# Micro metal-gear servo for small models and robots

**Who and why**
- A hobby brand selling online needs a position servo for small radio-controlled models and hobby robots.
- Most returns are for stripped gears, overheated motors and loose output shafts.
- It ships in a padded bag and must survive a 1 m drop.

**Performance at 6 V**
- Stall torque 0.37 N m; lasting torque 0.12 N m.
- No-load speed 667°/s; average running power 2.4 W.
- Travel 60° each way; free play at the output at most 1°.
- Driven past its travel at full torque, it must stop without damage.
- Linkage normally attached 15 mm from the output axis.

**Must fit**
- Frame cut-out 23 × 13 mm, with two M2 screws 27.8 mm apart.
- At most 18 mm below the mounting face, 17 mm above it, and 35 mm between the mounting ends.
- Standard horns: 20-tooth spline, 4.85 mm across and 3.1 mm long, with an M2.5 screw.
- Receiver: 4.8 to 6.0 V, pulses of 900 to 2,100 µs, three-way plug at 2.54 mm pitch, 150 mm lead.

**Limits**
- Mass at most 15 g.
- -10 to 50 °C, outdoors in dry weather; no waterproofing.
- The brand's blue and a label of at least 5 × 8 mm must show.

**Business**
- 50,000 a year.
- Factory cost at most 7 USD, for a shop price near 20 USD.
- The maker turns, mills, stamps, moulds plastics and hobs gears from module 0.3 upward. Suppliers offer die casting, forging, extrusion, sintering, metal injection moulding, heat treatment, grinding, plating, anodising, circuit boards, die cutting, springs, motors and bearings.

## Design

## What the horn and the frame ask

At stall, a linkage at 15 mm pulls with 370/15 = 25 N. The no-load speed is 667/6 = 111 rpm. The cut-out leaves room for a body of 22.4 × 12.5 mm. Heights below count from the body's floor.

## Fitting the reduction between two walls

1. **Motor and ratio.** A brushed motor of 8 × 10 × 12 mm stands upright at one end. It gives 2.8 mN m at stall and 23,500 rpm free. Speed caps the ratio at 23,500/111 = 211. With four meshes at about 90% each, torque needs at least 370/(2.8 × 0.656) = 201. I choose 45/10 × 44/11 × 43/13 × 34/10 = 202.

2. **Four meshes on two axes.** Three meshes would need 5.9:1 each. With a 10-tooth pinion of module 0.2, that makes a wheel 11.8 mm across at the pitch circle. The first wheel dips 0.5 mm below the mounting face, where the 13 mm cut-out less two 1 mm walls leaves 11 mm. A finer module would fit, but with weaker teeth. Four meshes on 5.5 mm centres keep the largest wheel under 9.3 mm, inside a cover 9.9 mm wide within. The wheels alternate between a fixed pin and the output axis, so motor, pin and output stand in one row.

3. **Moulded steel gears.** The last mesh carries 370/4.25 = 87 N over a 2.8 mm face. At module 0.25 and a form factor of about 0.3, the root stress is 87/(2.8 × 0.25 × 0.3) = 410 MPa. That leaves ordinary brass no margin. Hobbing starts at module 0.3, where 5.5 mm centres and a 10-tooth pinion allow only about 2.7:1 a mesh, or 53:1 in all. So the gears are metal injection moulded. Each wheel and its pinion are one piece of 42CrMo4, hardened and tempered to 45 HRC. Steel that hard breaks at about 1,400 MPa; tooth life is still to be tested. This also saves joining them, which serves the cost aim.

4. **Play.** The last mesh has 0.02 mm of backlash, or 0.27° at the output. The teeth of all four add up to 0.45°. Centres must stay between 5.48 and 5.56 mm, so the deck's three axle seats are reamed in one jig. The cover's pin socket is reamed in a jig centred in the bearing's seat.

## Keeping the output shaft straight

5. **One ball bearing and the sensor's shaft.** A 5 × 8 × 2 bearing sits high in the cover. The potentiometer's 1.5 mm hardened shaft is the lower support and also the second gear's axle. A second 2 mm bearing would add at least 2 mm of height. The shaft tip stands 15.0 mm above the mounting face, so that would use up the whole 17 mm limit unless the body went deeper. It would also add a bought part. At stall, with the horn pulling on the worst side, the upper bearing carries about 100 N, so its order names a static rating above that.

6. **A knock on the shaft.** In a drop, the horn end may land first. The output gear sits on the step of the shaft's flat, and the shaft's collar passes the push to the potentiometer's body. While its glue holds it to the deck, the idlers are not squeezed; that bond's strength has to be worked out.

7. **Stainless output gear.** Its spline is exposed outdoors, so it is 420 stainless, moulded, then turned, tapped, broached, hardened and ground at the journal.

## Getting the heat out

8. **An aluminium sleeve round the motor.** When the servo holds a load, all its power becomes heat. A plastic middle would insulate the can. A die-cast cup would need draft: 0.5° over 11.5 mm adds 0.10 mm to a 0.15 mm adhesive gap. An extruded 6063 section has a parallel bore, needs no casting die and takes the blue anodising.

9. **Plastic elsewhere.** The open sleeve needs a separate deck to carry the axles. Deck, cover and cap are moulded in PC, at 1.2 g/cm³ against aluminium's 2.7, which helps the 15 g limit. The pin's upper socket takes about 60 N: 60/(1.2 × 2.6) = 19 MPa on average. I estimate up to 49 MPa at its mouth, too much for ABS at 50 °C.

## When the command goes too far

10. **End stop.** A lug on the output wheel meets the cover at 90° each way, 30° beyond the travel and 10° before the end of the 200° potentiometer. It bears on about 1.65 mm² at a radius of 4.57 mm: 370/4.57/1.65 = 49 MPa at stall. It reaches 1.9 mm below the wheel to gain that area. Held at full torque by the stop or a jammed linkage, the motor would turn about 2.4 × 0.37/0.11 = 8 W into heat and burn out if that lasted. So when the potentiometer stands still under a stronger drive for a set time, the controller cuts the drive back to 0.12/0.37 = 32%. That leaves the lasting 0.12 N m and at most 8 × 0.32 = 2.6 W of heat.

## Board and lead

11. **Board.** It measures 10.7 × 10.0 × 0.8 mm and fills the bore below the potentiometer, whose legs stand in it. A 4 A bridge covers the 2.5 A of a reversal at full speed. A polyester film keeps the motor's can off the board's edge.

12. **Lead.** Three 1.0 mm cores are soldered through the board and leave through a notch in the cap. A sill squeezes them to 0.8 mm against the sleeve, so a pull does not reach the solder first. Silicone bonds the board's edge to the sleeve. Two short wires run to the motor.

## Making

- Sleeve: extruded, sawn, milled, drilled, chamfered, anodised.
- Cover, deck, cap: injection moulded; axle seats reamed.
- Motor pinion and three compound gears: metal injection moulded and reamed; only the compound gears are hardened.
- Output gear: as in decision 7.
- Board: etched and populated. Film and label: die-cut polyester.
- Bought: motor, potentiometer, bearing, 1.2 × 13 pin, four 1.2 × 18 screws, lead and plug.

## Assembly and service

1. Press the pin into the deck; set the deck on the sleeve.
2. Press the pinion on the motor, stick on the film, and glue the motor in from below. Glue in the potentiometer, its peg in the deck's slot.
3. Drop in the first, second and third gears with silicone grease.
4. Press on the output gear while an anvil in the open bore supports the tail of the potentiometer's shaft.
5. Solder and bond the board with its lead.
6. Press the bearing into the cover, then the cover onto the pin.
7. Lay in the lead, close the cap and drive four screws from below.
8. Test, store the neutral position, apply the label.

The three compound gears are trapped under the output gear. Refitting that gear needs the shaft's tail supported, so the board must come out. Gear repair is a factory job, and a returned servo is exchanged.

## Check against the brief

- **Stall torque 0.37 N m:** to be tested. On paper it is 2.8 × 202 × 0.656 = 371 mN m, with nothing to spare.
- **Speed 667°/s:** to be tested. The motor turns at 22,500 rpm and has only 0.12 mN m left for drag. A shortfall in torque or speed calls for a stronger motor.
- **Lasting 0.12 N m:** to be tested for temperature.
- **Power 2.4 W:** to be tested as an average. It corresponds to about 0.11 N m; moving against 0.12 N m at full voltage takes about 2.6 W, over the limit. The buyer has yet to say which load the average covers.
- **Travel 60° each way:** met; the stops stand at 90°.
- **Play 1°:** estimated at 0.75° with the bores' play; to be tested.
- **Overrun:** the stop holds at stall, with 49 MPa against the 73 MPa that dents it. Running in at full speed is estimated at 66 MPa, close to warm PC's limit; to be tested. If that marks it, the lug needs more area or the controller must slow the output first. A horn forced beyond about 0.55 N m dents it. At standstill the controller's cut-back to 0.12 N m is there to save the motor from burning out; the temperature test must set how long full drive may last before it.
- **Frame:** met but for the lead; body 22.4 × 12.5 mm, 16.3 mm below the mounting face (limit 18), 15.0 mm above (17), 31.4 mm between ends (35), holes at 27.8 mm. The lead must fold down past the sill as the body goes in. With the body pushed to the far end of the cut-out there is 0.4 + 0.6 = 1.0 mm for its 1.0 mm cores and nothing for their bend. The sill must be shortened or the notch deepened, and this is to be tested.
- **Horn, supply and plug:** met; 20 teeth, 4.85 × 3.1 mm, M2.5; 4.8 V leaves 1.5 V above the 3.3 V logic; three ways at 2.54 mm. The lead is drawn short and must be ordered 150 mm long. The pulse range is to be tested with the controller's software.
- **Mass 15 g:** to be tested by weighing. The parts as drawn come to 13.5 g; the rest of the lead, the board's components, adhesive and grease add about 1 g.
- **-10 to 50 °C:** to be tested, chiefly the pin socket when hot; if it yields, it needs a metal bush. For dry weather outdoors, the outer metal parts are stainless, anodised or nickel-plated.
- **1 m drop:** to be tested; the energy is 0.0145 × 9.81 × 1 = 0.14 J.
- **Colour and label:** met; blue sleeve, label 6.4 × 9.8 mm.
- **Cost 7 USD:** not costed; quotes at 50,000 a year are needed before release. One-piece moulded gears, the extruded sleeve and the single ball bearing serve it.

The potentiometer's shaft is highly stressed: an estimated 640 MPa at stall, and 880 MPa with the horn's pull on the worst side. This comes of using it as a bearing and stays open: its fatigue life must be worked out, and it needs an endurance test. If it falls short, the shaft must be thicker.

design.py (build123d, millimetres) builds the pieces and their assembly, and ends with product, the parts list, where each made piece names the folder of its shop programs.

FILE: design.py
"""Micro metal-gear servo: a moulded cover, deck and cap round an aluminium middle case."""
import math

from build123d import *


# Body; heights count from the cap's floor
LENGTH, WIDTH, HEIGHT = 22.4, 12.5, 22.8
CAP_H, CASE_H, DECK_T = 3.0, 11.5, 1.1
DECK_Z = CAP_H + CASE_H
COVER_Z = DECK_Z + DECK_T
COVER_W, CAP_W = 11.9, 12.2
WALL, DRAFT, EDGE_R, INNER_R, CORNER_R = 1.0, 0.5, 0.15, 0.25, 0.35

# Fits
PLAY, END_PLAY, LEAD_IN = 0.05, 0.1, 0.2  # PLAY: a side, between a locating lip and its seat
REGISTER = 0.02  # a side: the cover on the deck's lips, the potentiometer's peg in its slot
RUNNING, SLIP, PRESS = 0.015, 0.01, 0.01  # on the diameter
PIN_GRIP, BUSH_GRIP, BEARING_GRIP = 0.008, 0.02, 0.04  # on the diameter: every axle's seat in the plastic is tight, by under 0.7 %

# Axes: output, gear pin and motor in one row
CENTRES = 5.5
OUTPUT_X, MOTOR_X = -CENTRES, CENTRES
TRAVEL, STOP_ANGLE = 60, 90  # each way from neutral

# Case screws
SCREW_X, SCREW_Y, SCREW_HEAD_D, SCREW_HEAD_H = 9.75, 4.55, 2.0, 0.7
CROSS_L, CROSS_W, CROSS_DEPTH = 1.3, 0.3, 0.6
SCREW_D, SCREW_L, SCREW_PITCH = 1.2, 18, 0.3
SCREW_CLEAR, SCREW_PILOT, SCREW_BOSS_R = 1.35, 0.85 * SCREW_D, 1.45
CORNERS = [(x * SCREW_X, y * SCREW_Y) for x, y in ((1, 1), (-1, 1), (-1, -1), (1, -1))]

# Gear train, 202:1: module, teeth of pinion and wheel, profile shift of pinion and wheel, backlash off the wheel's teeth
# The meshes run from 5.48 to 5.56 between centres, with a contact ratio of 1.15 or more. The teeth leave 0.45 degrees of play at the output.
PRESSURE_ANGLE, SHIFT = 20, 0.42
MESH_1 = (0.2, 10, 45, SHIFT, -SHIFT, 0.04)
MESH_2 = (0.2, 11, 44, SHIFT, -SHIFT, 0.04)
MESH_3 = (0.2, 13, 43, 0.36, -0.9, 0.02)  # 56 teeth on the same centres, for a sound rim round the potentiometer's shaft; the wheel's tips clear the pinion's fillets
MESH_4 = (0.25, 10, 34, SHIFT, -SHIFT, 0.02)
FIRST_Z, FIRST_FACE, FIRST_L = 15.8, 0.9, 2.7
SECOND_Z, SECOND_FACE, SECOND_L = 17.0, 1.2, 3.3
THIRD_Z, THIRD_FACE, THIRD_L = FIRST_Z + FIRST_L, 1.7, 4.8
OUTPUT_Z, OUTPUT_FACE = 20.5, 2.8
MOTOR_PINION_Z, MOTOR_PINION_L = 15.4, 1.7
PIN_D, PIN_L, PIN_Z = 1.2, 13, 13.1  # pressed into a blind socket at each end
WEB_HUB_D, WEB_RIM_D = 3.0, 5.8  # recess under the two thick wheels, half their face deep

# Ball bearing MR85, 5 x 8 x 2: pressed into the cover, and slid over the journal with it
BEARING_BORE, BEARING_D, BEARING_W, BEARING_Z = 5, 8, 2, 24.3
BEARING_SPLIT_D, BEARING_RELIEF_D = 6.2, 6.6

# Output shaft: 20-tooth servo spline with an M2.5 horn screw
TIP_Z = 31.3
SPLINE_TEETH, SPLINE_D, SPLINE_ROOT_D, SPLINE_L, SPLINE_LAND, SPLINE_CHAMFER = 20, 4.85, 4.35, 3.1, 0.14, 0.2
NECK_D, NECK_Z = 4.3, 27.0
HORN_THREAD, HORN_PITCH, HORN_SINK_D = 2.5, 0.45, 3.0
HORN_DEPTH, DRILL_POINT = 4.5, 140
JOURNAL_D, JOURNAL_END_D, JOURNAL_LEAD = BEARING_BORE - RUNNING, 4.8, 0.5
SHOULDER_D, SHOULDER_Z = 5.6, BEARING_Z - END_PLAY  # a pull on the horn brings it up against the inner ring

# The output gear on the potentiometer's shaft
# A round pilot takes the side load. Above it a short land grips the flat without play, and sits on the flat's step, so that a push on the horn passes by the idlers.
PILOT_L, LAND_L, FLAT_GRIP = 2.4, 0.7, 0.015  # FLAT_GRIP: across the flat
DRIVE_DEPTH = PILOT_L + LAND_L  # the tap drill meets it, so that a broach can pass
HORN_DRILL_DEPTH = TIP_Z - OUTPUT_Z - DRIVE_DEPTH

# End stop: a lug on the output wheel, three pitches wide, runs in a track in the cover and meets its ends
LUG_R, LUG_Z, LUG_HALF_ANGLE = 4.75, SHOULDER_Z - END_PLAY, 1.5 * 360 / MESH_4[2]
LUG_FOOT_Z = SECOND_Z + SECOND_FACE + 4 * END_PLAY  # it goes on under the wheel, to just above the second gear
TRACK_R, WHEEL_ROOM_R = 4.9, 4.52  # where each begins; both narrow upward by the draft
STOP_X, STOP_L, STOP_W = -4.0, 1.6, 0.9  # a block under the roof at each end of the track, so that the lug bears over its whole height

# Cover
EAR_Z, EAR_T, EAR_SPAN, COVER_R = 16.3, 2.0, 31.4, 0.25
MOUNT_PITCH, MOUNT_D, MOUNT_SLOT = 27.8, 2.1, 1.1
MARK_PITCH_X, MARK_PITCH_Y, MARK_D, MARK_DEPTH, EAR_RECESS = 26.8, 7.2, 2.4, 0.1, 0.8
TURRET_R, TURRET_Z, TURRET_CHAMFER = 5.6, 27.1, 0.3
BOSS_X, BOSS_R, WAIST_R = 0.2, 2.8, 0.4
RING_R, RING_H, SHAFT_HOLE = 3.9, 0.3, 5.3
DIMPLE_D, DIMPLE_DEPTH, PIP_D, PIP_H = 2.2, 0.3, 0.7, 0.2  # the pin gate leaves its pip in the dimple
LABEL_X, LABEL_L, LABEL_W, LABEL_R, LABEL_T, LABEL_MARGIN = 7.1, 6.4, 9.8, 0.8, 0.1, 0.3
ROOF_T, CEILING_Z, PINION_ROOM_R = 1.3, OUTPUT_Z + OUTPUT_FACE + 2 * END_PLAY, 1.85

# Motor, flatted can
MOTOR_D, MOTOR_FLATS, MOTOR_L, MOTOR_BELL_D, MOTOR_BELL_L = 10, 8, 12, 9.8, 1.6
MOTOR_NOSE_D, MOTOR_NOSE_H, MOTOR_TAIL_D, MOTOR_TAIL_H = 4, 0.7, 2.8, 0.6
MOTOR_SHAFT_D, MOTOR_SHAFT_L = 1, 2.6
MOTOR_TAG_Y, MOTOR_TAG_W, MOTOR_TAG_T, MOTOR_TAG_L = 3.4, 1.0, 0.2, 1.0

# Potentiometer
POT_D, POT_H, POT_BUSH_D, POT_BUSH_H = 9.6, 4, 3, 1.1
POT_SHAFT_D, POT_SHAFT_L, POT_FLAT = 1.5, 9.5, 0.55  # POT_FLAT: from the axis
POT_STEP = OUTPUT_Z + PILOT_L - DECK_Z  # where the flat begins
POT_COLLAR_D, POT_COLLAR_T, POT_COLLAR_Z = 3, 0.6, -3  # takes the shaft's thrust; the shaft's tail is bare at the back
POT_PEG_Y, POT_PEG_D, POT_PEG_H, PEG_SLOT_L = 3.5, 1.0, 1.0, 1.5  # clocks it in the deck within 0.4 degrees
POT_LEG_X, POT_LEG_PITCH, POT_LEG_W, POT_LEG_T, POT_LEG_L, POT_LEG_HOLE = -8.0, 2.0, 0.5, 0.3, 7.0, 0.8

# Middle case
CASE_R = 0.6
MOTOR_GAP = 0.15  # outlasts the extrusion's scatter, and is filled with heat-conducting adhesive
BORE_R, BORE_X, BORE_CORNER = MOTOR_D / 2 + MOTOR_GAP, MOTOR_X + MOTOR_FLATS / 2 + MOTOR_GAP, 1.0
STEP_L, STEP_W, STEP_R, STEP_DEPTH = 21.2, 6.2, 1.1, 1.0

# Deck
LIP_T, LIP_H, PIN_BOSS_D, SEAT_D = 1.0, 0.8, 2.8, 5.0

# Cap
CAP_R, LEDGE_Z, RECESS_R = 0.3, 1.2, 1.15
NOTCH_L, NOTCH_W, CAP_DIMPLE_DEPTH = 1.6, 4.2, 0.2
SHELF_Z, WINDOW_W, SILL_L = LEDGE_Z + WALL, 3.3, 1.2
RIB_T, RIB_REACH, RIB_X, RIB_ANGLE, RIB_Z, RIB_PLAY = 1.0, 1.1, 0.4, 68, 3.6, 0.12

# Board and wiring
BOARD_Z, BOARD_T, BOARD_GAP, BOARD_END_X, BOARD_R = 3.8, 0.8, 0.15, 1.2, 0.5
LEAD_D, LEAD_PITCH, LEAD_Z = 1.0, 1.05, (SHELF_Z + CAP_H) / 2
LEAD_PAD_X, LEAD_PAD_PITCH, LEAD_HOLE = -6.0, 1.3, 0.6
MOTOR_PAD_X, MOTOR_PAD_Y, MOTOR_WIRE_D = -2.2, 3.9, 0.6
FILM_W, FILM_H, FILM_T, FILM_R, FILM_Z = 5, 5, 0.1, 0.8, 5.3

# Servo plug, three ways at 2.54
PLUG_L, PLUG_W, PLUG_T, PLUG_PITCH, PLUG_KEY = 14, 7.9, 2.6, 2.54, 0.6
PLUG_ENTRY, PLUG_SOCKET, PLUG_LATCH = (2, 1.6, 1.6), (6, 0.9, 0.9), (3, 1.5, 0.4)
LEAD_OUT, LEAD_HEADING, LEAD_BEND_R, LEAD_RUN, LEAD_LOOP_R = 0.5, 135, 4.5, 12, 8

UP = (Align.CENTER, Align.CENTER, Align.MIN)
DOWN = (Align.CENTER, Align.CENTER, Align.MAX)


def polar(radius, degrees):
    return radius * math.cos(math.radians(degrees)), radius * math.sin(math.radians(degrees))


def level(z):
    return Plane.XY.offset(z)


def underside(x, y, z):
    """A place from which a hole goes upward."""
    return Plane((x, y, z), z_dir=(0, 0, -1))


def teeth(module, count, shift, thinning=0.0, phase=0):
    """Involute spur teeth; a tooth stands on +X, or phase pitches further round."""
    alpha, pitch_r, step = math.radians(PRESSURE_ANGLE), module * count / 2, 360 / count
    base_r, root_r, tip_r = pitch_r * math.cos(alpha), pitch_r - module * (1.25 - shift), pitch_r + module * (1 + shift)
    thickness = module * (math.pi / 2 + 2 * shift * math.tan(alpha)) - thinning

    def half(r):
        at = math.acos(min(base_r / r, 1))
        return math.degrees(thickness / (2 * pitch_r) + math.tan(alpha) - alpha - math.tan(at) + at)

    foot_r = max(base_r, root_r + 0.2 * module)
    radii = (foot_r, (foot_r + tip_r) / 2, tip_r)
    with BuildSketch() as outline:
        with BuildLine():
            for k in range(count):
                a = (k + phase) * step
                ThreePointArc(*[polar(r, a - half(r)) for r in radii])
                ThreePointArc(*[polar(tip_r, a + side * half(tip_r)) for side in (-1, 0, 1)])
                ThreePointArc(*[polar(r, a + half(r)) for r in reversed(radii)])
                ThreePointArc(polar(foot_r, a + half(foot_r)), polar(root_r, a + step / 2), polar(foot_r, a + step - half(foot_r)))
        make_face()
    return outline.sketch


def pinion_teeth(mesh):
    return teeth(mesh[0], mesh[1], mesh[3])


def wheel_teeth(mesh, phase=0):
    return teeth(mesh[0], mesh[2], mesh[4], mesh[5], phase)


def spline_teeth():
    step, land = 360 / SPLINE_TEETH, math.degrees(SPLINE_LAND / SPLINE_D)
    corners = ((SPLINE_D, -land), (SPLINE_D, land), (SPLINE_ROOT_D, step / 2 - land), (SPLINE_ROOT_D, step / 2 + land))
    with BuildSketch() as outline:
        Polygon(*[polar(d / 2, k * step + a) for k in range(SPLINE_TEETH) for d, a in corners], align=None)
    return outline.sketch


def sector(radius, half_angle):
    """A slice of a disc about -X."""
    with BuildSketch() as outline:
        with BuildLine():
            rim = ThreePointArc(*[polar(radius, 180 + side * half_angle) for side in (-1, 0, 1)])
            Polyline(rim @ 1, (0, 0), rim @ 0)
        make_face()
    return outline.sketch


def drive_flat(play=0.0, tight=0.0):
    """The D section of the potentiometer's shaft, grown by play all round and narrowed by tight across the flat."""
    with BuildSketch() as outline:
        Circle(POT_SHAFT_D / 2 + play)
        with Locations((POT_FLAT + play - tight, 0)):
            Rectangle(POT_SHAFT_D, 2 * POT_SHAFT_D, align=(Align.MIN, Align.CENTER), mode=Mode.SUBTRACT)
    return outline.sketch


def drive_hole(stock=0.0):
    """The section that is broached through the output gear, less the stock a side."""
    return drive_flat(SLIP / 2 - stock, SLIP + FLAT_GRIP)


def bore(inset=0.0):
    """The middle case's bore: the motor's section at each end."""
    with BuildSketch() as outline:
        SlotCenterToCenter(2 * CENTRES, 2 * (BORE_R - inset))
        Rectangle(2 * (BORE_X - inset), WIDTH, mode=Mode.INTERSECT)
        ends = outline.vertices().group_by(Axis.X)
        fillet(ends[0] + ends[-1], BORE_CORNER)
    return outline.sketch


def flatted(diameter):
    """The section of the motor's can and of the potentiometer's body."""
    with BuildSketch() as outline:
        Circle(diameter / 2)
        Rectangle(MOTOR_FLATS, 2 * diameter, mode=Mode.INTERSECT)
        fillet([v for v in outline.vertices() if abs(v.Y) > 1], BORE_CORNER)
    return outline.sketch


def corner_blocks(radius):
    """What lies between the body's corners and an arc of this radius round each screw."""
    with BuildSketch() as outline:
        with GridLocations(2 * (SCREW_X + WIDTH / 4), 2 * (SCREW_Y + WIDTH / 4), 2, 2):
            RectangleRounded(WIDTH / 2 + 2 * radius, WIDTH / 2 + 2 * radius, radius)
    return outline.sketch


def turret_plan(large_r, small_x, small_r, waist_r=0):
    """The round over the output gear, joined to the smaller one over the gear pin."""
    with BuildSketch() as outline:
        for x, r in ((OUTPUT_X, large_r), (small_x, small_r)):
            with Locations((x, 0)):
                Circle(r)
        if waist_r:
            fillet([v for v in outline.vertices() if abs(v.Y) > waist_r], waist_r)
    return outline.sketch


def gear_room():
    """The hollow of the cover's box, with a boss in each corner."""
    with BuildPart() as room:
        with BuildSketch():
            Rectangle(LENGTH - 2 * WALL, COVER_W - 2 * WALL)
            add(corner_blocks(SCREW_BOSS_R), mode=Mode.SUBTRACT)
        extrude(amount=HEIGHT - ROOF_T - COVER_Z, taper=DRAFT)
        along_walls = [e for e in room.edges() if abs(e.center().X) > SCREW_X + INNER_R or abs(e.center().Y) > SCREW_Y + INNER_R]
        upright = [e for e in along_walls if abs((e % 0.5).Z) > 0.5]
        fillet(upright + list(room.edges().group_by(Axis.Z)[-1]), INNER_R)
    return room.part


def make_gear_cover(stock=0.0):
    """Origin: the middle of the rim that seats on the deck. stock: left on the diameter of the pin's socket, for the reamer."""
    ear, top, turret, ceiling, foot, seat = (z - COVER_Z for z in (EAR_Z, HEIGHT, TURRET_Z, CEILING_Z, LUG_FOOT_Z, BEARING_Z))
    roof, seat_top, ring_top = top - ROOF_T, seat + BEARING_W, turret + RING_H
    slope = math.tan(math.radians(DRAFT))
    with BuildPart() as cover:
        # Ears with their keyholes, round marks above and recesses below
        with BuildSketch(level(ear)):
            RectangleRounded(EAR_SPAN, COVER_W, COVER_R)
        extrude(amount=EAR_T, taper=DRAFT)
        with BuildSketch(level(ear)):
            with PolarLocations(MOUNT_PITCH / 2, 2):
                Circle(MOUNT_D / 2)
        extrude(amount=EAR_T, taper=-DRAFT, mode=Mode.SUBTRACT)
        with BuildSketch(level(ear)):
            with PolarLocations(MOUNT_PITCH / 2, 2):
                Rectangle(EAR_SPAN - MOUNT_PITCH, MOUNT_SLOT, align=(Align.MIN, Align.CENTER))
        extrude(amount=EAR_T, mode=Mode.SUBTRACT)
        with GridLocations(MARK_PITCH_X, MARK_PITCH_Y, 2, 2):
            with Locations((0, 0, ear)):
                Cylinder(MARK_D / 2, EAR_RECESS, align=UP, mode=Mode.SUBTRACT)
            with Locations((0, 0, ear + EAR_T)):
                Cylinder(MARK_D / 2, MARK_DEPTH, align=DOWN, mode=Mode.SUBTRACT)

        # Box
        with BuildSketch(level(ear)) as plan:
            RectangleRounded(LENGTH, COVER_W, COVER_R)
        extrude(plan.sketch, amount=top - ear, taper=DRAFT)
        extrude(plan.sketch, amount=-ear)
        fillet(cover.edges().group_by(Axis.Z)[-1], EDGE_R)

        # Turret with the boss over the gear pin, raised ring, dimple with its pip and label recess
        with BuildSketch(level(roof)):
            add(turret_plan(TURRET_R, BOSS_X, BOSS_R, WAIST_R))
        extrude(amount=turret - roof, taper=DRAFT)
        chamfer(cover.edges().group_by(Axis.Z)[-1], TURRET_CHAMFER)
        with Locations((OUTPUT_X, 0, turret)):
            Cone(RING_R, RING_R - RING_H, RING_H, align=UP)
        with Locations((0, 0, turret)):
            Cylinder(DIMPLE_D / 2, DIMPLE_DEPTH, align=DOWN, mode=Mode.SUBTRACT)
        with Locations((0, 0, turret - DIMPLE_DEPTH)):
            Cylinder(PIP_D / 2, PIP_H, align=UP)
        with BuildSketch(level(top)):
            with Locations((LABEL_X, 0)):
                RectangleRounded(LABEL_L + 2 * LABEL_MARGIN, LABEL_W + 2 * LABEL_MARGIN, LABEL_R + LABEL_MARGIN)
        extrude(amount=-LABEL_T, mode=Mode.SUBTRACT)

        # Room for the gears, the two stop blocks and the lug's track
        add(gear_room(), mode=Mode.SUBTRACT)
        with Locations((STOP_X, 0, foot)):
            with GridLocations(0, COVER_W - 2 * WALL - STOP_W, 1, 2):
                Box(STOP_L, STOP_W, roof - foot, align=UP)
        with BuildSketch(level(foot)):
            add(turret_plan(WHEEL_ROOM_R, 0, PINION_ROOM_R))
        extrude(amount=ceiling - foot, taper=DRAFT, mode=Mode.SUBTRACT)
        with BuildSketch():
            with Locations((OUTPUT_X, 0)):
                add(sector(TRACK_R, STOP_ANGLE + LUG_HALF_ANGLE + math.degrees(seat * slope / LUG_R)))
        extrude(amount=seat, taper=DRAFT, mode=Mode.SUBTRACT)

        # Bearing seat, pin socket and screw pilots
        seat_r, mouth_r, relief_r = (BEARING_D - BEARING_GRIP) / 2, BEARING_D / 2 + PLAY, BEARING_RELIEF_D / 2
        with BuildSketch(Plane.XZ.shift_origin((OUTPUT_X, 0, 0))):
            Polygon((0, ceiling), (mouth_r, ceiling), (mouth_r, seat), (seat_r, seat + LEAD_IN), (seat_r, seat_top), (relief_r, seat_top),
                    (relief_r, seat_top + END_PLAY), (SHAFT_HOLE / 2, seat_top + END_PLAY), (SHAFT_HOLE / 2, ring_top), (0, ring_top), align=None)
        revolve(axis=Axis((OUTPUT_X, 0, 0), (0, 0, 1)), mode=Mode.SUBTRACT)
        with Locations(underside(0, 0, ceiling)):
            CounterSinkHole((PIN_D - PIN_GRIP - stock) / 2, (PIN_D + LEAD_IN) / 2, PIN_Z + PIN_L + 2 * END_PLAY - CEILING_Z, 90)
        with Locations(*CORNERS):
            Cone((SCREW_PILOT + roof * slope) / 2, (SCREW_PILOT - roof * slope) / 2, roof, align=UP, mode=Mode.SUBTRACT)
            Cone(SCREW_CLEAR / 2, SCREW_PILOT / 2, SCREW_PITCH, align=UP, mode=Mode.SUBTRACT)
    return cover.part


def make_gear_deck(stock=0.0):
    """Origin: the middle of the face that seats on the middle case. stock: left on the diameter of the three seats, for the reamer."""
    with BuildPart() as deck:
        with BuildSketch():
            RectangleRounded(LENGTH, COVER_W, COVER_R)
        extrude(amount=DECK_T)

        # Lips that set it in the middle case and set the cover on it
        with BuildSketch():
            RectangleRounded(STEP_L - 2 * PLAY, STEP_W - 2 * PLAY, STEP_R - PLAY)
            Rectangle(2 * BORE_X, WIDTH, mode=Mode.SUBTRACT)
        extrude(amount=-LIP_H)
        chamfer(deck.edges().group_by(Axis.Z)[0], LEAD_IN)
        with BuildSketch(level(DECK_T)):
            with GridLocations(LENGTH - 2 * (WALL + REGISTER) - LIP_T, 0, 2, 1):
                RectangleRounded(LIP_T, 2 * (SCREW_Y - SCREW_BOSS_R - REGISTER), CORNER_R)
        extrude(amount=LIP_H)
        chamfer(deck.edges().group_by(Axis.Z)[-1], LEAD_IN)

        # Boss of the gear pin, and the half ring that the second gear rests on
        with Locations((0, 0, FIRST_Z - DECK_Z)):
            Cylinder(PIN_BOSS_D / 2, FIRST_Z - PIN_Z + WALL, align=DOWN)
            CounterSinkHole((PIN_D - PIN_GRIP - stock) / 2, (PIN_D + LEAD_IN) / 2, FIRST_Z - PIN_Z, 40)
        with BuildSketch(level(DECK_T)):
            with Locations((OUTPUT_X, 0)):
                add(sector(SEAT_D / 2, 90))
        extrude(amount=SECOND_Z - COVER_Z)

        # Seats of the potentiometer's bush and the motor's nose, slot for the potentiometer's peg, screw holes
        for x, d in ((OUTPUT_X, POT_BUSH_D), (MOTOR_X, MOTOR_NOSE_D)):
            with Locations(underside(x, 0, 0)):
                CounterSinkHole((d - BUSH_GRIP - stock) / 2, d / 2 + LEAD_IN, SECOND_Z - DECK_Z, 90)
        with BuildSketch():
            with Locations((OUTPUT_X, POT_PEG_Y)):
                SlotOverall(PEG_SLOT_L, POT_PEG_D + 2 * REGISTER, rotation=90)
        extrude(amount=DECK_T, mode=Mode.SUBTRACT)
        with Locations(*CORNERS):
            Hole(SCREW_CLEAR / 2)
    return deck.part


def make_middle_case():
    """Origin: the middle of the lower face."""
    with BuildPart() as case:
        with BuildSketch():
            RectangleRounded(LENGTH, WIDTH, CASE_R)
            add(bore(), mode=Mode.SUBTRACT)
        extrude(amount=CASE_H)

        # Both edges that the lead passes are broken, the inner one also as the motor's lead-in; steps for the deck's lips, screw holes
        chamfer(case.faces().sort_by(Axis.Z)[0].edges(), LEAD_IN)
        with BuildSketch(level(CASE_H)):
            RectangleRounded(STEP_L, STEP_W, STEP_R)
        extrude(amount=-STEP_DEPTH, mode=Mode.SUBTRACT)
        with Locations(*CORNERS):
            Hole(SCREW_CLEAR / 2)
    return case.part


def cap_room():
    """The hollow of the cap, with a shelf over the screw recesses at each end."""
    with BuildPart() as room:
        with BuildSketch(level(WALL)):
            SlotOverall(LENGTH - 2 * (NOTCH_L + WALL), CAP_W - 2 * WALL)
        extrude(amount=SHELF_Z - WALL)
        fillet(room.edges().group_by(Axis.Z)[0], INNER_R)
        with BuildSketch(level(SHELF_Z)):
            add(bore(BORE_R - CAP_W / 2 + WALL))
            with Locations((-LENGTH / 2, 0)):
                Rectangle(2 * (NOTCH_L + WALL), CAP_W, mode=Mode.SUBTRACT)
        extrude(amount=CAP_H - SHELF_Z)
    return room.part


def make_bottom_cap():
    """Origin: the middle of the floor's outside."""
    with BuildPart() as cap:
        with BuildSketch(level(CAP_H)):
            RectangleRounded(LENGTH, CAP_W, CAP_R)
        extrude(amount=-CAP_H, taper=DRAFT)
        fillet(cap.edges().group_by(Axis.Z)[0], EDGE_R)

        # Recesses for the screw heads, notch for the lead, dimple with its pip
        extrude(corner_blocks(RECESS_R), amount=LEDGE_Z, mode=Mode.SUBTRACT)
        with BuildSketch():
            with Locations((-LENGTH / 2, 0)):
                RectangleRounded(2 * NOTCH_L, NOTCH_W, CAP_R)
        extrude(amount=CAP_H, mode=Mode.SUBTRACT)
        Cylinder(DIMPLE_D / 2, CAP_DIMPLE_DEPTH, align=UP, mode=Mode.SUBTRACT)
        with Locations((0, 0, CAP_DIMPLE_DEPTH)):
            Cylinder(PIP_D / 2, PIP_H / 2, align=DOWN)

        # Room inside, the lead's window, and the sill that squeezes the lead by a fifth against the middle case
        add(cap_room(), mode=Mode.SUBTRACT)
        with Locations((-LENGTH / 2 + NOTCH_L + WALL / 2, 0, SHELF_Z)):
            Box(2 * WALL, WINDOW_W, CAP_H, align=UP, mode=Mode.SUBTRACT)
        with Locations((-LENGTH / 2 + NOTCH_L - SILL_L / 2, 0, LEDGE_Z)):
            Box(SILL_L, NOTCH_W, SHELF_Z - LEDGE_Z, align=UP)
        with Locations((0, 0, WALL)):
            Cone(DIMPLE_D / 2 + WALL, DIMPLE_D / 2, CAP_DIMPLE_DEPTH, align=UP)

        # Ribs that set the cap in the bore and back up the board
        with BuildSketch(mode=Mode.PRIVATE) as ribs:
            with Locations(*[(RIB_X, side * BORE_R) for side in (-1, 1)]):
                Rectangle(RIB_T, 2 * RIB_REACH)
            with Locations((OUTPUT_X, 0)):
                with PolarLocations(BORE_R, 2, 180 - RIB_ANGLE, 2 * RIB_ANGLE, endpoint=True):
                    Rectangle(2 * RIB_REACH, RIB_T)
        for foot, head, inset in ((WALL, CAP_H, -PLAY), (CAP_H, RIB_Z, RIB_PLAY)):
            with BuildSketch(level(foot)):
                add(ribs.sketch_local)
                add(bore(inset), mode=Mode.INTERSECT)
            extrude(amount=head - foot)
        chamfer(cap.edges().group_by(Axis.Z)[-1], LEAD_IN)
        with Locations(*CORNERS):
            Hole(SCREW_CLEAR / 2)
    return cap.part


def web_recess():
    with BuildSketch() as outline:
        Circle(WEB_RIM_D / 2)
        Circle(WEB_HUB_D / 2, mode=Mode.SUBTRACT)
    return outline.sketch


def compound_gear(wheel, face, pinion, length, axle, recessed=False):
    """A wheel with its pinion above it, bored to run on its axle. Origin: the middle of the underside."""
    with BuildPart() as gear:
        extrude(wheel_teeth(wheel), amount=face)
        extrude(pinion_teeth(pinion), amount=length)
        if recessed:
            extrude(web_recess(), amount=face / 2, mode=Mode.SUBTRACT)
        with Locations(underside(0, 0, 0)):
            CounterSinkHole((axle + RUNNING) / 2, axle / 2 + LEAD_IN, length, 90)
    return gear.part


def make_first_gear():
    return compound_gear(MESH_1, FIRST_FACE, MESH_2, FIRST_L, PIN_D)


def make_second_gear():
    return compound_gear(MESH_2, SECOND_FACE, MESH_3, SECOND_L, POT_SHAFT_D)


def make_third_gear():
    return compound_gear(MESH_3, THIRD_FACE, MESH_4, THIRD_L, PIN_D, recessed=True)


def make_motor_pinion():
    with BuildPart() as pinion:
        extrude(pinion_teeth(MESH_1), amount=MOTOR_PINION_L)
        with Locations(underside(0, 0, 0)):
            CounterSinkHole((MOTOR_SHAFT_D - PRESS) / 2, MOTOR_SHAFT_D / 2 + PLAY, MOTOR_PINION_L, 40)
    return pinion.part


def output_blank(journal_d=JOURNAL_D, broach_stock=0.0):
    """The output gear as moulded. Origin: the middle of the wheel's underside."""
    shoulder, neck, tip = (z - OUTPUT_Z for z in (SHOULDER_Z, NECK_Z, TIP_Z))
    with BuildPart() as gear:
        extrude(wheel_teeth(MESH_4, phase=0.5), amount=OUTPUT_FACE)
        with Locations((0, 0, OUTPUT_FACE)):
            Cylinder(SHOULDER_D / 2, shoulder - OUTPUT_FACE, align=UP)
        with Locations((0, 0, shoulder)):
            Cylinder(journal_d / 2, neck - shoulder, align=UP)
        with BuildSketch(level(neck)):
            add(spline_teeth())
        extrude(amount=tip - neck)

        # Stop lug on the side away from the mesh; recess, pilot and D hole below
        extrude(sector(LUG_R, LUG_HALF_ANGLE), amount=LUG_Z - OUTPUT_Z)
        with BuildSketch():
            add(sector(LUG_R, LUG_HALF_ANGLE))
            Circle(WEB_RIM_D / 2, mode=Mode.SUBTRACT)
        extrude(amount=LUG_FOOT_Z - OUTPUT_Z)
        extrude(web_recess(), amount=OUTPUT_FACE / 2, mode=Mode.SUBTRACT)
        extrude(drive_hole(broach_stock), amount=DRIVE_DEPTH, mode=Mode.SUBTRACT)
        with BuildSketch():
            Circle((POT_SHAFT_D + SLIP) / 2)
            with Locations((POT_FLAT - 2 * PLAY, 0)):
                Rectangle(POT_SHAFT_D, POT_SHAFT_D, align=(Align.MIN, Align.CENTER), mode=Mode.INTERSECT)
        extrude(amount=PILOT_L, mode=Mode.SUBTRACT)
        Cone(POT_SHAFT_D / 2 + LEAD_IN, POT_FLAT - PLAY, 2 * LEAD_IN, align=UP, mode=Mode.SUBTRACT)
    return gear.part


def make_output_gear():
    neck, tip = NECK_Z - OUTPUT_Z, TIP_Z - OUTPUT_Z
    foot, outside, tip_r = tip - SPLINE_L, SHOULDER_D / 2, SPLINE_D / 2 - SPLINE_CHAMFER
    core = (HORN_THREAD - HORN_PITCH) / 2
    with BuildPart() as gear:
        add(output_blank())

        # Neck with the bearing's lead-in, chamfer of the spline
        with BuildSketch(Plane.XZ):
            Polygon((NECK_D / 2, neck), (JOURNAL_END_D / 2, neck), (JOURNAL_D / 2, neck - JOURNAL_LEAD), (outside, neck - JOURNAL_LEAD), (outside, foot), (NECK_D / 2, foot), align=None)
            Polygon((tip_r, tip), (outside, tip - outside + tip_r), (outside, tip), align=None)
        revolve(axis=Axis.Z, mode=Mode.SUBTRACT)

        # Tapped hole for the horn screw
        with Locations((0, 0, tip)):
            CounterSinkHole(HORN_THREAD / 2, HORN_SINK_D / 2, HORN_DEPTH, 90)
            Hole(core, HORN_DRILL_DEPTH)
        with Locations((0, 0, tip - HORN_DRILL_DEPTH)):
            Cone(0, core, core / math.tan(math.radians(DRILL_POINT / 2)), align=DOWN, mode=Mode.SUBTRACT)
    return gear.part


def make_label():
    with BuildPart() as label:
        with BuildSketch():
            RectangleRounded(LABEL_L, LABEL_W, LABEL_R)
        extrude(amount=LABEL_T)
    return label.part


def make_insulating_film():
    with BuildPart() as film:
        with BuildSketch():
            RectangleRounded(FILM_H, FILM_W, FILM_R)
        extrude(amount=FILM_T)
    return film.part


def board_outline():
    with BuildSketch() as outline:
        add(bore(BOARD_GAP))
        with Locations((BOARD_END_X, 0)):
            Rectangle(LENGTH, WIDTH, align=(Align.MIN, Align.CENTER), mode=Mode.SUBTRACT)
        fillet(outline.vertices().group_by(Axis.X)[-1], BOARD_R)
    return outline.sketch


def make_control_board():
    """Origin: on the underside, below the gear pin."""
    with BuildPart() as board:
        extrude(board_outline(), amount=BOARD_T)
        with Locations((POT_LEG_X, 0)):
            with GridLocations(0, POT_LEG_PITCH, 1, 3):
                Hole(POT_LEG_HOLE / 2)
        with Locations((LEAD_PAD_X, 0)):
            with GridLocations(0, LEAD_PAD_PITCH, 1, 3):
                Hole(LEAD_HOLE / 2)
    return board.part


def make_motor():
    """Can, end bell and solder tags. Origin: the middle of the front face."""
    with BuildPart() as motor:
        extrude(flatted(MOTOR_D), amount=MOTOR_BELL_L - MOTOR_L)
        chamfer(motor.edges().group_by(Axis.Z)[-1], LEAD_IN)
        with BuildSketch(level(MOTOR_BELL_L - MOTOR_L)):
            add(flatted(MOTOR_BELL_D))
        extrude(amount=-MOTOR_BELL_L)
        Cylinder(MOTOR_NOSE_D / 2, MOTOR_NOSE_H, align=UP)
        with Locations((0, 0, -MOTOR_L)):
            Cylinder(MOTOR_TAIL_D / 2, MOTOR_TAIL_H, align=DOWN)
            with GridLocations(0, 2 * MOTOR_TAG_Y, 1, 2):
                Box(MOTOR_TAG_T, MOTOR_TAG_W, MOTOR_TAG_L, align=DOWN)
        with Locations((0, 0, MOTOR_NOSE_H)):
            Cylinder((MOTOR_SHAFT_D + SLIP) / 2, MOTOR_L, align=DOWN, mode=Mode.SUBTRACT)
    return motor.part


def make_motor_rotor():
    with BuildPart() as rotor:
        with Locations((0, 0, MOTOR_SHAFT_L)):
            Cylinder(MOTOR_SHAFT_D / 2, MOTOR_L - MOTOR_NOSE_H + MOTOR_SHAFT_L, align=DOWN)
        chamfer(rotor.edges().group_by(Axis.Z)[-1], LEAD_IN / 2)
    return rotor.part


def make_potentiometer():
    """Body, bush, peg and three legs. Origin: the middle of the face that bears on the deck."""
    with BuildPart() as pot:
        extrude(flatted(POT_D), amount=-POT_H)
        Cylinder(POT_BUSH_D / 2, POT_BUSH_H, align=UP)
        with Locations((0, POT_PEG_Y)):
            Cylinder(POT_PEG_D / 2, POT_PEG_H, align=UP)
        chamfer(pot.edges().filter_by_position(Axis.Z, POT_PEG_H, POT_BUSH_H), LEAD_IN / 2)
        with Locations((POT_LEG_X - OUTPUT_X, 0, -POT_H)):
            with GridLocations(0, POT_LEG_PITCH, 1, 3):
                Box(POT_LEG_T, POT_LEG_W, POT_LEG_L, align=DOWN)
        Hole((POT_SHAFT_D + SLIP) / 2)
        with Locations((0, 0, POT_COLLAR_Z)):
            Cylinder(POT_COLLAR_D / 2 + END_PLAY, POT_COLLAR_T + 2 * END_PLAY, align=UP, mode=Mode.SUBTRACT)
    return pot.part


def make_potentiometer_shaft():
    with BuildPart() as shaft:
        with Locations((0, 0, -POT_H)):
            Cylinder(POT_SHAFT_D / 2, POT_H + POT_STEP, align=UP)
        with Locations((0, 0, POT_COLLAR_Z)):
            Cylinder(POT_COLLAR_D / 2, POT_COLLAR_T, align=UP)
        with BuildSketch(level(POT_STEP)):
            add(drive_flat())
        extrude(amount=POT_SHAFT_L - POT_STEP)
        chamfer(shaft.edges().group_by(Axis.Z)[-1], LEAD_IN / 2)
    return shaft.part


def ring(outside, inside, width):
    with BuildPart() as part:
        with BuildSketch():
            Circle(outside / 2)
            Circle(inside / 2, mode=Mode.SUBTRACT)
        extrude(amount=width)
    return part.part


def make_bearing_inner_ring():
    return ring(BEARING_SPLIT_D - 2 * PLAY, BEARING_BORE, BEARING_W)


def make_bearing_outer_ring():
    return ring(BEARING_D, BEARING_SPLIT_D, BEARING_W)


def make_gear_pin():
    with BuildPart() as pin:
        Cylinder(PIN_D / 2, PIN_L, align=UP)
        chamfer(pin.edges().filter_by(GeomType.CIRCLE), PIN_D / 20)
    return pin.part


def make_case_screw():
    """Origin: the middle of the face that bears; the shank points to -Z."""
    with BuildPart() as screw:
        Cylinder(SCREW_HEAD_D / 2, SCREW_HEAD_H, align=UP)
        fillet(screw.edges().group_by(Axis.Z)[-1], SCREW_HEAD_H / 2)
        Cylinder(SCREW_D / 2, SCREW_L, align=DOWN)
        chamfer(screw.edges().group_by(Axis.Z)[0], SCREW_PITCH)
        floor = SCREW_HEAD_H - CROSS_DEPTH
        for plane in (Plane.XZ, Plane.YZ):
            with BuildSketch(plane):
                Polygon((-CROSS_L / 2, SCREW_HEAD_H), (-CROSS_W, floor), (CROSS_W, floor), (CROSS_L / 2, SCREW_HEAD_H), align=None)
            extrude(amount=CROSS_W / 2, both=True, mode=Mode.SUBTRACT)
    return screw.part


def make_plug():
    """The housing without its contacts. Origin: under the end where the lead enters; the sockets face +X."""
    with BuildPart() as plug:
        Box(PLUG_L, PLUG_W, PLUG_T, align=(Align.MIN, Align.CENTER, Align.MIN))
        chamfer(plug.edges().filter_by(Axis.X).group_by(Axis.Z)[0], PLUG_KEY)  # keys it in the receiver
        with GridLocations(0, PLUG_PITCH, 1, 3):
            with Locations((0, 0, PLUG_T / 2)):
                Box(*PLUG_ENTRY, align=(Align.MIN, Align.CENTER, Align.CENTER), mode=Mode.SUBTRACT)
            with Locations((PLUG_L, 0, PLUG_T / 2)):
                Box(*PLUG_SOCKET, align=(Align.MAX, Align.CENTER, Align.CENTER), mode=Mode.SUBTRACT)
            with Locations((PLUG_L / 2, 0, PLUG_T)):
                Box(*PLUG_LATCH, align=DOWN, mode=Mode.SUBTRACT)
    return plug.part


def lead_way():
    """The middle of the lead outside the case, as (x, y, z, heading, pitch of the cores)."""
    x, y, heading, way = -LENGTH / 2 - LEAD_OUT, 0.0, 180, []

    def swing(radius, degrees, z, pitch=LEAD_PITCH):
        nonlocal x, y, heading
        dx, dy = polar(2 * radius * math.sin(math.radians(degrees / 2)), heading - degrees / 2)
        x, y, heading = x + dx, y + dy, heading - degrees
        way.append((x, y, z, heading, pitch))

    def run(length, z, pitch=LEAD_PITCH):
        nonlocal x, y
        dx, dy = polar(length, heading)
        x, y = x + dx, y + dy
        way.append((x, y, z, heading, pitch))

    run(0, LEAD_Z)
    swing(LEAD_BEND_R, 180 - LEAD_HEADING, LEAD_Z)
    run(LEAD_RUN, LEAD_D)
    for _ in range(3):
        swing(LEAD_LOOP_R, 45, LEAD_D)
    swing(LEAD_LOOP_R, 45, PLUG_T / 2, PLUG_PITCH)
    return way


def lead_core(side, finish):
    """One core, from its plated hole in the board over the cap's sill into the plug."""
    points = [["case", [LEAD_PAD_X, side * LEAD_PAD_PITCH, BOARD_Z - LEAD_D / 2], [-1, 0, -0.55]],
              ["case", [-LENGTH / 2 + NOTCH_L + WALL, side * LEAD_PITCH, LEAD_Z], [-1, 0, 0]]]
    for x, y, z, heading, pitch in lead_way():
        dx, dy = polar(side * pitch, heading - 90)
        points.append(["case", [x + dx, y + dy, z], [*polar(1, heading), 0]])
    body, (x, y, z), way = points[-1]
    points.append([body, [x + PLUG_ENTRY[0] * way[0], y + PLUG_ENTRY[0] * way[1], z], way])
    return {"d": LEAD_D, "finish": finish, "through": points}


def motor_wire(side, finish):
    return {"d": MOTOR_WIRE_D, "finish": finish, "through": [
        ["case", [MOTOR_PAD_X, side * MOTOR_PAD_Y, BOARD_Z - MOTOR_WIRE_D / 2], [1, 0, -0.3]],
        ["case", [MOTOR_X - MOTOR_FLATS / 2, side * MOTOR_TAG_Y, DECK_Z - MOTOR_L - MOTOR_TAG_L / 2], [1, 0, 0]],
        ["case", [MOTOR_X - MOTOR_TAG_T / 2, side * MOTOR_TAG_Y, DECK_Z - MOTOR_L - MOTOR_TAG_L / 2], [1, 0, 0]]]}

if __name__ == "__main__":
    screw = make_case_screw()
    plug_x, plug_y, _, plug_heading, _ = lead_way()[-1]
    assembly = Compound(children=[
        Location((0, 0, CAP_H)) * make_middle_case(),  # Middle case-1
        Location((0, 0, DECK_Z)) * make_gear_deck(),  # Gear deck-1
        Location((0, 0, COVER_Z)) * make_gear_cover(),  # Gear cover-1
        Location((0, 0, 0)) * make_bottom_cap(),  # Bottom cap-1
        *[Location((x, y, LEDGE_Z), (180, 0, 0)) * screw for x, y in CORNERS],  # Case screw
        Location((LABEL_X, 0, HEIGHT - LABEL_T)) * make_label(),  # Label-1
        Location((0, 0, PIN_Z)) * make_gear_pin(),  # Gear pin-1
        Location((MOTOR_X, 0, DECK_Z)) * make_motor(),  # Motor-1
        Location((MOTOR_X, 0, DECK_Z)) * make_motor_rotor(),  # Motor rotor-1
        Location((MOTOR_X, 0, MOTOR_PINION_Z), (0, 0, 180 / MESH_1[1])) * make_motor_pinion(),  # Motor pinion-1
        Location((0, 0, FIRST_Z)) * make_first_gear(),  # First gear-1
        Location((OUTPUT_X, 0, SECOND_Z)) * make_second_gear(),  # Second gear-1
        Location((0, 0, THIRD_Z)) * make_third_gear(),  # Third gear-1
        Location((OUTPUT_X, 0, OUTPUT_Z)) * make_output_gear(),  # Output gear-1
        Location((OUTPUT_X, 0, BEARING_Z)) * make_bearing_inner_ring(),  # Bearing inner ring-1
        Location((OUTPUT_X, 0, BEARING_Z)) * make_bearing_outer_ring(),  # Bearing outer ring-1
        Location((OUTPUT_X, 0, DECK_Z)) * make_potentiometer(),  # Potentiometer-1
        Location((OUTPUT_X, 0, DECK_Z)) * make_potentiometer_shaft(),  # Potentiometer shaft-1
        Location((0, 0, BOARD_Z)) * make_control_board(),  # Control board-1
        Location((MOTOR_X - MOTOR_FLATS / 2, 0, FILM_Z), (0, -90, 0)) * make_insulating_film(),  # Insulating film-1
        Location((plug_x, plug_y, 0), (0, 0, plug_heading)) * make_plug(),  # Plug-1
    ])

    SMOKE = "#2e2826 smoked translucent plastic"
    GEAR_STEEL = "alloy steel 42CrMo4"  # as moulding feedstock; the teeth are moulded, since no hob here is finer than module 0.3
    MOTOR = "brushed DC motor 8 x 10 x 12, 6 V, 23500 rpm free, 2.8 mN m and 1.35 A at stall, with suppression varistor"
    POT = "servo potentiometer 5k, 200 degrees, locating peg, flatted 1.5 mm shaft of hardened stainless steel with a thrust collar, in a brass bush"
    BEARING = "ball bearing MR85 5 x 8 x 2, static load rating above 100 N"
    ABOVE, BELOW = [0, 0, 1], [0, 0, -1]
    product = {
        "name": "Micro metal-gear servo",
        "yearly": 50000,
        "pieces": {
            "Middle case": {"folder": "middle_case", "material": "aluminium 6063-T6", "finish": "#2468cc anodised aluminium"},
            "Gear deck": {"folder": "gear_deck", "material": "PC", "finish": SMOKE},
            "Gear cover": {"folder": "gear_cover", "material": "PC", "finish": SMOKE},
            "Bottom cap": {"folder": "bottom_cap", "material": "PC", "finish": SMOKE},
            "Motor pinion": {"folder": "motor_pinion", "material": GEAR_STEEL, "finish": "steel"},
            "First gear": {"folder": "first_gear", "material": GEAR_STEEL, "finish": "steel"},
            "Second gear": {"folder": "second_gear", "material": GEAR_STEEL, "finish": "steel"},
            "Third gear": {"folder": "third_gear", "material": GEAR_STEEL, "finish": "steel"},
            "Output gear": {"folder": "output_gear", "material": "stainless steel 420", "finish": "stainless steel"},
            "Control board": {"folder": "control_board", "material": "FR4", "finish": "green plastic"},
            "Label": {"folder": "label", "material": "PET", "finish": "#b4b4be plastic"},
            "Insulating film": {"folder": "insulating_film", "material": "PET", "finish": "#d8b030 plastic"},
            "Case screw": {"bought": "thread-forming screw 1.2 x 18, cross-recessed pan head", "material": "steel", "finish": "nickel", "grams": 0.17,
                           "threads": [{"male": True, "d": SCREW_D, "pitch": -SCREW_PITCH, "from": [0, 0, 0], "to": [0, 0, -SCREW_L]}]},
            "Gear pin": {"bought": "hardened and ground steel pin 1.2 h6 x 13", "material": "steel", "finish": "steel", "grams": 0.1},
            "Bearing inner ring": {"bought": BEARING, "material": "steel", "finish": "steel", "grams": 0.1},
            "Bearing outer ring": {"bought": BEARING, "material": "steel", "finish": "steel", "grams": 0.16},
            "Motor": {"bought": MOTOR, "material": "steel", "finish": "zinc steel", "grams": 2.7},
            "Motor rotor": {"bought": MOTOR, "material": "steel", "finish": "steel", "grams": 0.1},  # the shaft alone; the armature's mass counts with the can
            "Potentiometer": {"bought": POT, "material": "PBT-GF30", "finish": "#1f7a4a plastic", "grams": 0.45},
            "Potentiometer shaft": {"bought": POT, "material": "steel", "finish": "steel", "grams": 0.15},
            "Plug": {"bought": "servo plug, three-way 2.54 mm socket with crimp contacts, 6 V 3 A", "material": "PA6", "finish": "black plastic", "grams": 0.4},
        },
        "bodies": {
            "case": ["Middle case-1"],
            "output": ["Output gear-1", "Bearing inner ring-1", "Potentiometer shaft-1"],
            "third gear": ["Third gear-1"],
            "second gear": ["Second gear-1"],
            "first gear": ["First gear-1"],
            "rotor": ["Motor rotor-1", "Motor pinion-1"],
        },
        "joins": [
            ["Motor pinion-1", "Motor rotor-1", "press"],
            ["Potentiometer shaft-1", "Output gear-1", "press"],
            ["Gear pin-1", "Gear deck-1", "press"],
            ["Gear pin-1", "Gear cover-1", "press"],
            ["Bearing outer ring-1", "Gear cover-1", "press"],
            ["Motor-1", "Gear deck-1", "press"],
            ["Motor-1", "Middle case-1", "glue"],
            ["Potentiometer-1", "Gear deck-1", "glue"],  # over its whole face; the tight bush centres it and the peg clocks it
            ["Control board-1", "Potentiometer-1", "solder"],
            ["Control board-1", "Middle case-1", "glue"],  # a bead of silicone round its edge and over the lead's cores takes a pull off the potentiometer's legs
            ["Insulating film-1", "Motor-1", "glue"],
            ["Label-1", "Gear cover-1", "glue"],
        ],
        # The output's range is the controller's; the lug meets the cover's stops 30 degrees further on. The three idlers run in silicone grease, which spares the PC.
        "joints": [
            {"name": "output", "type": "hinge", "on": "case", "moves": "output", "at": [OUTPUT_X, 0, BEARING_Z], "axis": ABOVE, "range": [-TRAVEL, TRAVEL]},
            {"name": "third gear", "type": "hinge", "on": "case", "moves": "third gear", "at": [0, 0, THIRD_Z], "axis": ABOVE},
            {"name": "second gear", "type": "hinge", "on": "case", "moves": "second gear", "at": [OUTPUT_X, 0, SECOND_Z], "axis": ABOVE},
            {"name": "first gear", "type": "hinge", "on": "case", "moves": "first gear", "at": [0, 0, FIRST_Z], "axis": ABOVE},
            {"name": "rotor", "type": "hinge", "on": "case", "moves": "rotor", "at": [MOTOR_X, 0, DECK_Z], "axis": ABOVE},
        ],
        "couples": [
            {"follows": "third gear", "drive": "output", "ratio": -MESH_4[2] / MESH_4[1], "between": ["Third gear-1", "Output gear-1"]},
            {"follows": "second gear", "drive": "third gear", "ratio": -MESH_3[2] / MESH_3[1], "between": ["Second gear-1", "Third gear-1"]},
            {"follows": "first gear", "drive": "second gear", "ratio": -MESH_2[2] / MESH_2[1], "between": ["First gear-1", "Second gear-1"]},
            {"follows": "rotor", "drive": "first gear", "ratio": -MESH_1[2] / MESH_1[1], "between": ["Motor pinion-1", "First gear-1"]},
        ],
        "drives": [{"joint": "output", "by": ["Motor-1", "Motor rotor-1"], "rated": 0.12, "peak": 0.37, "speed": 667, "brake": False}],  # peak is the stall at 6 V, rated a third of it
        # Supply: 4.8 to 6 V from the receiver by the red and black cores to J1; it feeds the 4 A bridge U2 and the regulator U3.
        # The motor takes 1.3 A at stall, and 2.5 A for some milliseconds when it is reversed at full speed. When it is held at standstill, U1 cuts its drive back to 32 %.
        # 3.3 V, under 10 mA, from U3: the controller U1, the bridge's logic and the potentiometer's track.
        # Command: the white core to J1 and U1; R2 holds it low when it is open. Motor: two wires from U2 at J2 and J3. Potentiometer: its legs stand in the board, the wiper goes to U1 (10 bits, 0.2 degrees a count).
        "cables": [
            lead_core(1, "white plastic"), lead_core(0, "red plastic"), lead_core(-1, "black plastic"),
            motor_wire(1, "red plastic"), motor_wire(-1, "black plastic"),
        ],
        "order": [
            {"put": ["Middle case-1"]},
            {"group": "deck", "steps": [{"put": ["Gear deck-1"]}, {"put": ["Gear pin-1"], "from": ABOVE, "travel": 6}]},
            {"put": ["@deck"], "from": ABOVE, "travel": 6},
            {"group": "motor", "steps": [{"put": ["Motor-1", "Motor rotor-1"]}, {"put": ["Motor pinion-1"], "from": ABOVE, "travel": 4},
                                         {"put": ["Insulating film-1"], "from": [-1, 0, 0], "travel": 3}]},
            {"put": ["@motor"], "from": BELOW, "travel": 16},
            {"put": ["Potentiometer-1", "Potentiometer shaft-1"], "from": BELOW, "travel": 23},
            {"put": ["First gear-1"], "from": ABOVE, "travel": 11},
            {"put": ["Second gear-1"], "from": ABOVE, "travel": 10},
            {"put": ["Third gear-1"], "from": ABOVE, "travel": 9},
            {"put": ["Output gear-1"], "from": ABOVE, "travel": 7},  # pressed home while an anvil in the open bore backs up the tail of the potentiometer's shaft
            {"put": ["Control board-1"], "from": BELOW, "travel": 4},
            {"put": ["Plug-1"], "from": ABOVE, "travel": 5},  # it comes on the lead, which is soldered to the board beforehand
            {"group": "cover", "steps": [{"put": ["Gear cover-1"]}, {"put": ["Bearing inner ring-1", "Bearing outer ring-1"], "from": BELOW, "travel": 12}]},
            {"put": ["@cover"], "from": ABOVE, "travel": 17},
            {"put": ["Bottom cap-1"], "from": BELOW, "travel": 4},
            {"put": [f"Case screw-{k}" for k in (1, 2, 3, 4)], "from": BELOW, "travel": 20},
            {"put": ["Label-1"], "from": ABOVE, "travel": 10},  # after the final test, at which the controller stores the neutral
        ],
        "show": [
            {"move": {"output": TRAVEL}, "seconds": 1.2},
            {"move": {"output": -TRAVEL}, "seconds": 2},
            {"move": {"output": TRAVEL / 2}, "seconds": 1.5},
            {"move": {"output": 0}, "seconds": 1.2},
        ],
        "spec": {"grams": 13.5, "volts": 6, "watts": 2.4, "celsius": [-10, 50], "size": [None, None, TIP_Z],  # watts: running; the stall takes 7.8
                 "mates": [["Output gear-1", "M2.5"]],
                 "loads": [{"joint": "output", "newton_metres": 0.37}]},
        # The deck's three seats are reamed in one jig, the cover's socket in a jig that centres in the bearing's seat: 0.02 between centres
        "tolerances": {
            "Gear deck": {"datums": [[0, COVER_W / 3, 0], [0, 0, -DECK_T / 2]],
                          "features": [{"at": [0, 0, -DECK_T / 2], "size": "JS7"},
                                       *[{"at": [x, 0, DECK_T / 2], "size": "JS7", "position": 0.04} for x in (OUTPUT_X, MOTOR_X)]]},
            "Gear cover": {"datums": [[0, (COVER_W - WALL) / 2, 0], [OUTPUT_X, 0, BEARING_Z + BEARING_W / 2 - COVER_Z]],
                           "features": [{"at": [OUTPUT_X, 0, BEARING_Z + BEARING_W / 2 - COVER_Z], "size": [-0.045, 0.045]},
                                        {"at": [0, 0, BEARING_Z - COVER_Z], "size": "JS7", "position": 0.04}]},
            **{gear: {"features": [{"at": [0, 0, FIRST_L / 2], "size": [-0.007, 0.01]}]} for gear in ("First gear", "Second gear", "Third gear")},
            "Motor pinion": {"features": [{"at": [0, 0, MOTOR_PINION_L / 2], "size": "JS6"}]},
            "Output gear": {"features": [{"at": [JOURNAL_D / 2, 0, BEARING_Z + BEARING_W / 2 - OUTPUT_Z], "size": "js6"}]},
        },
    }
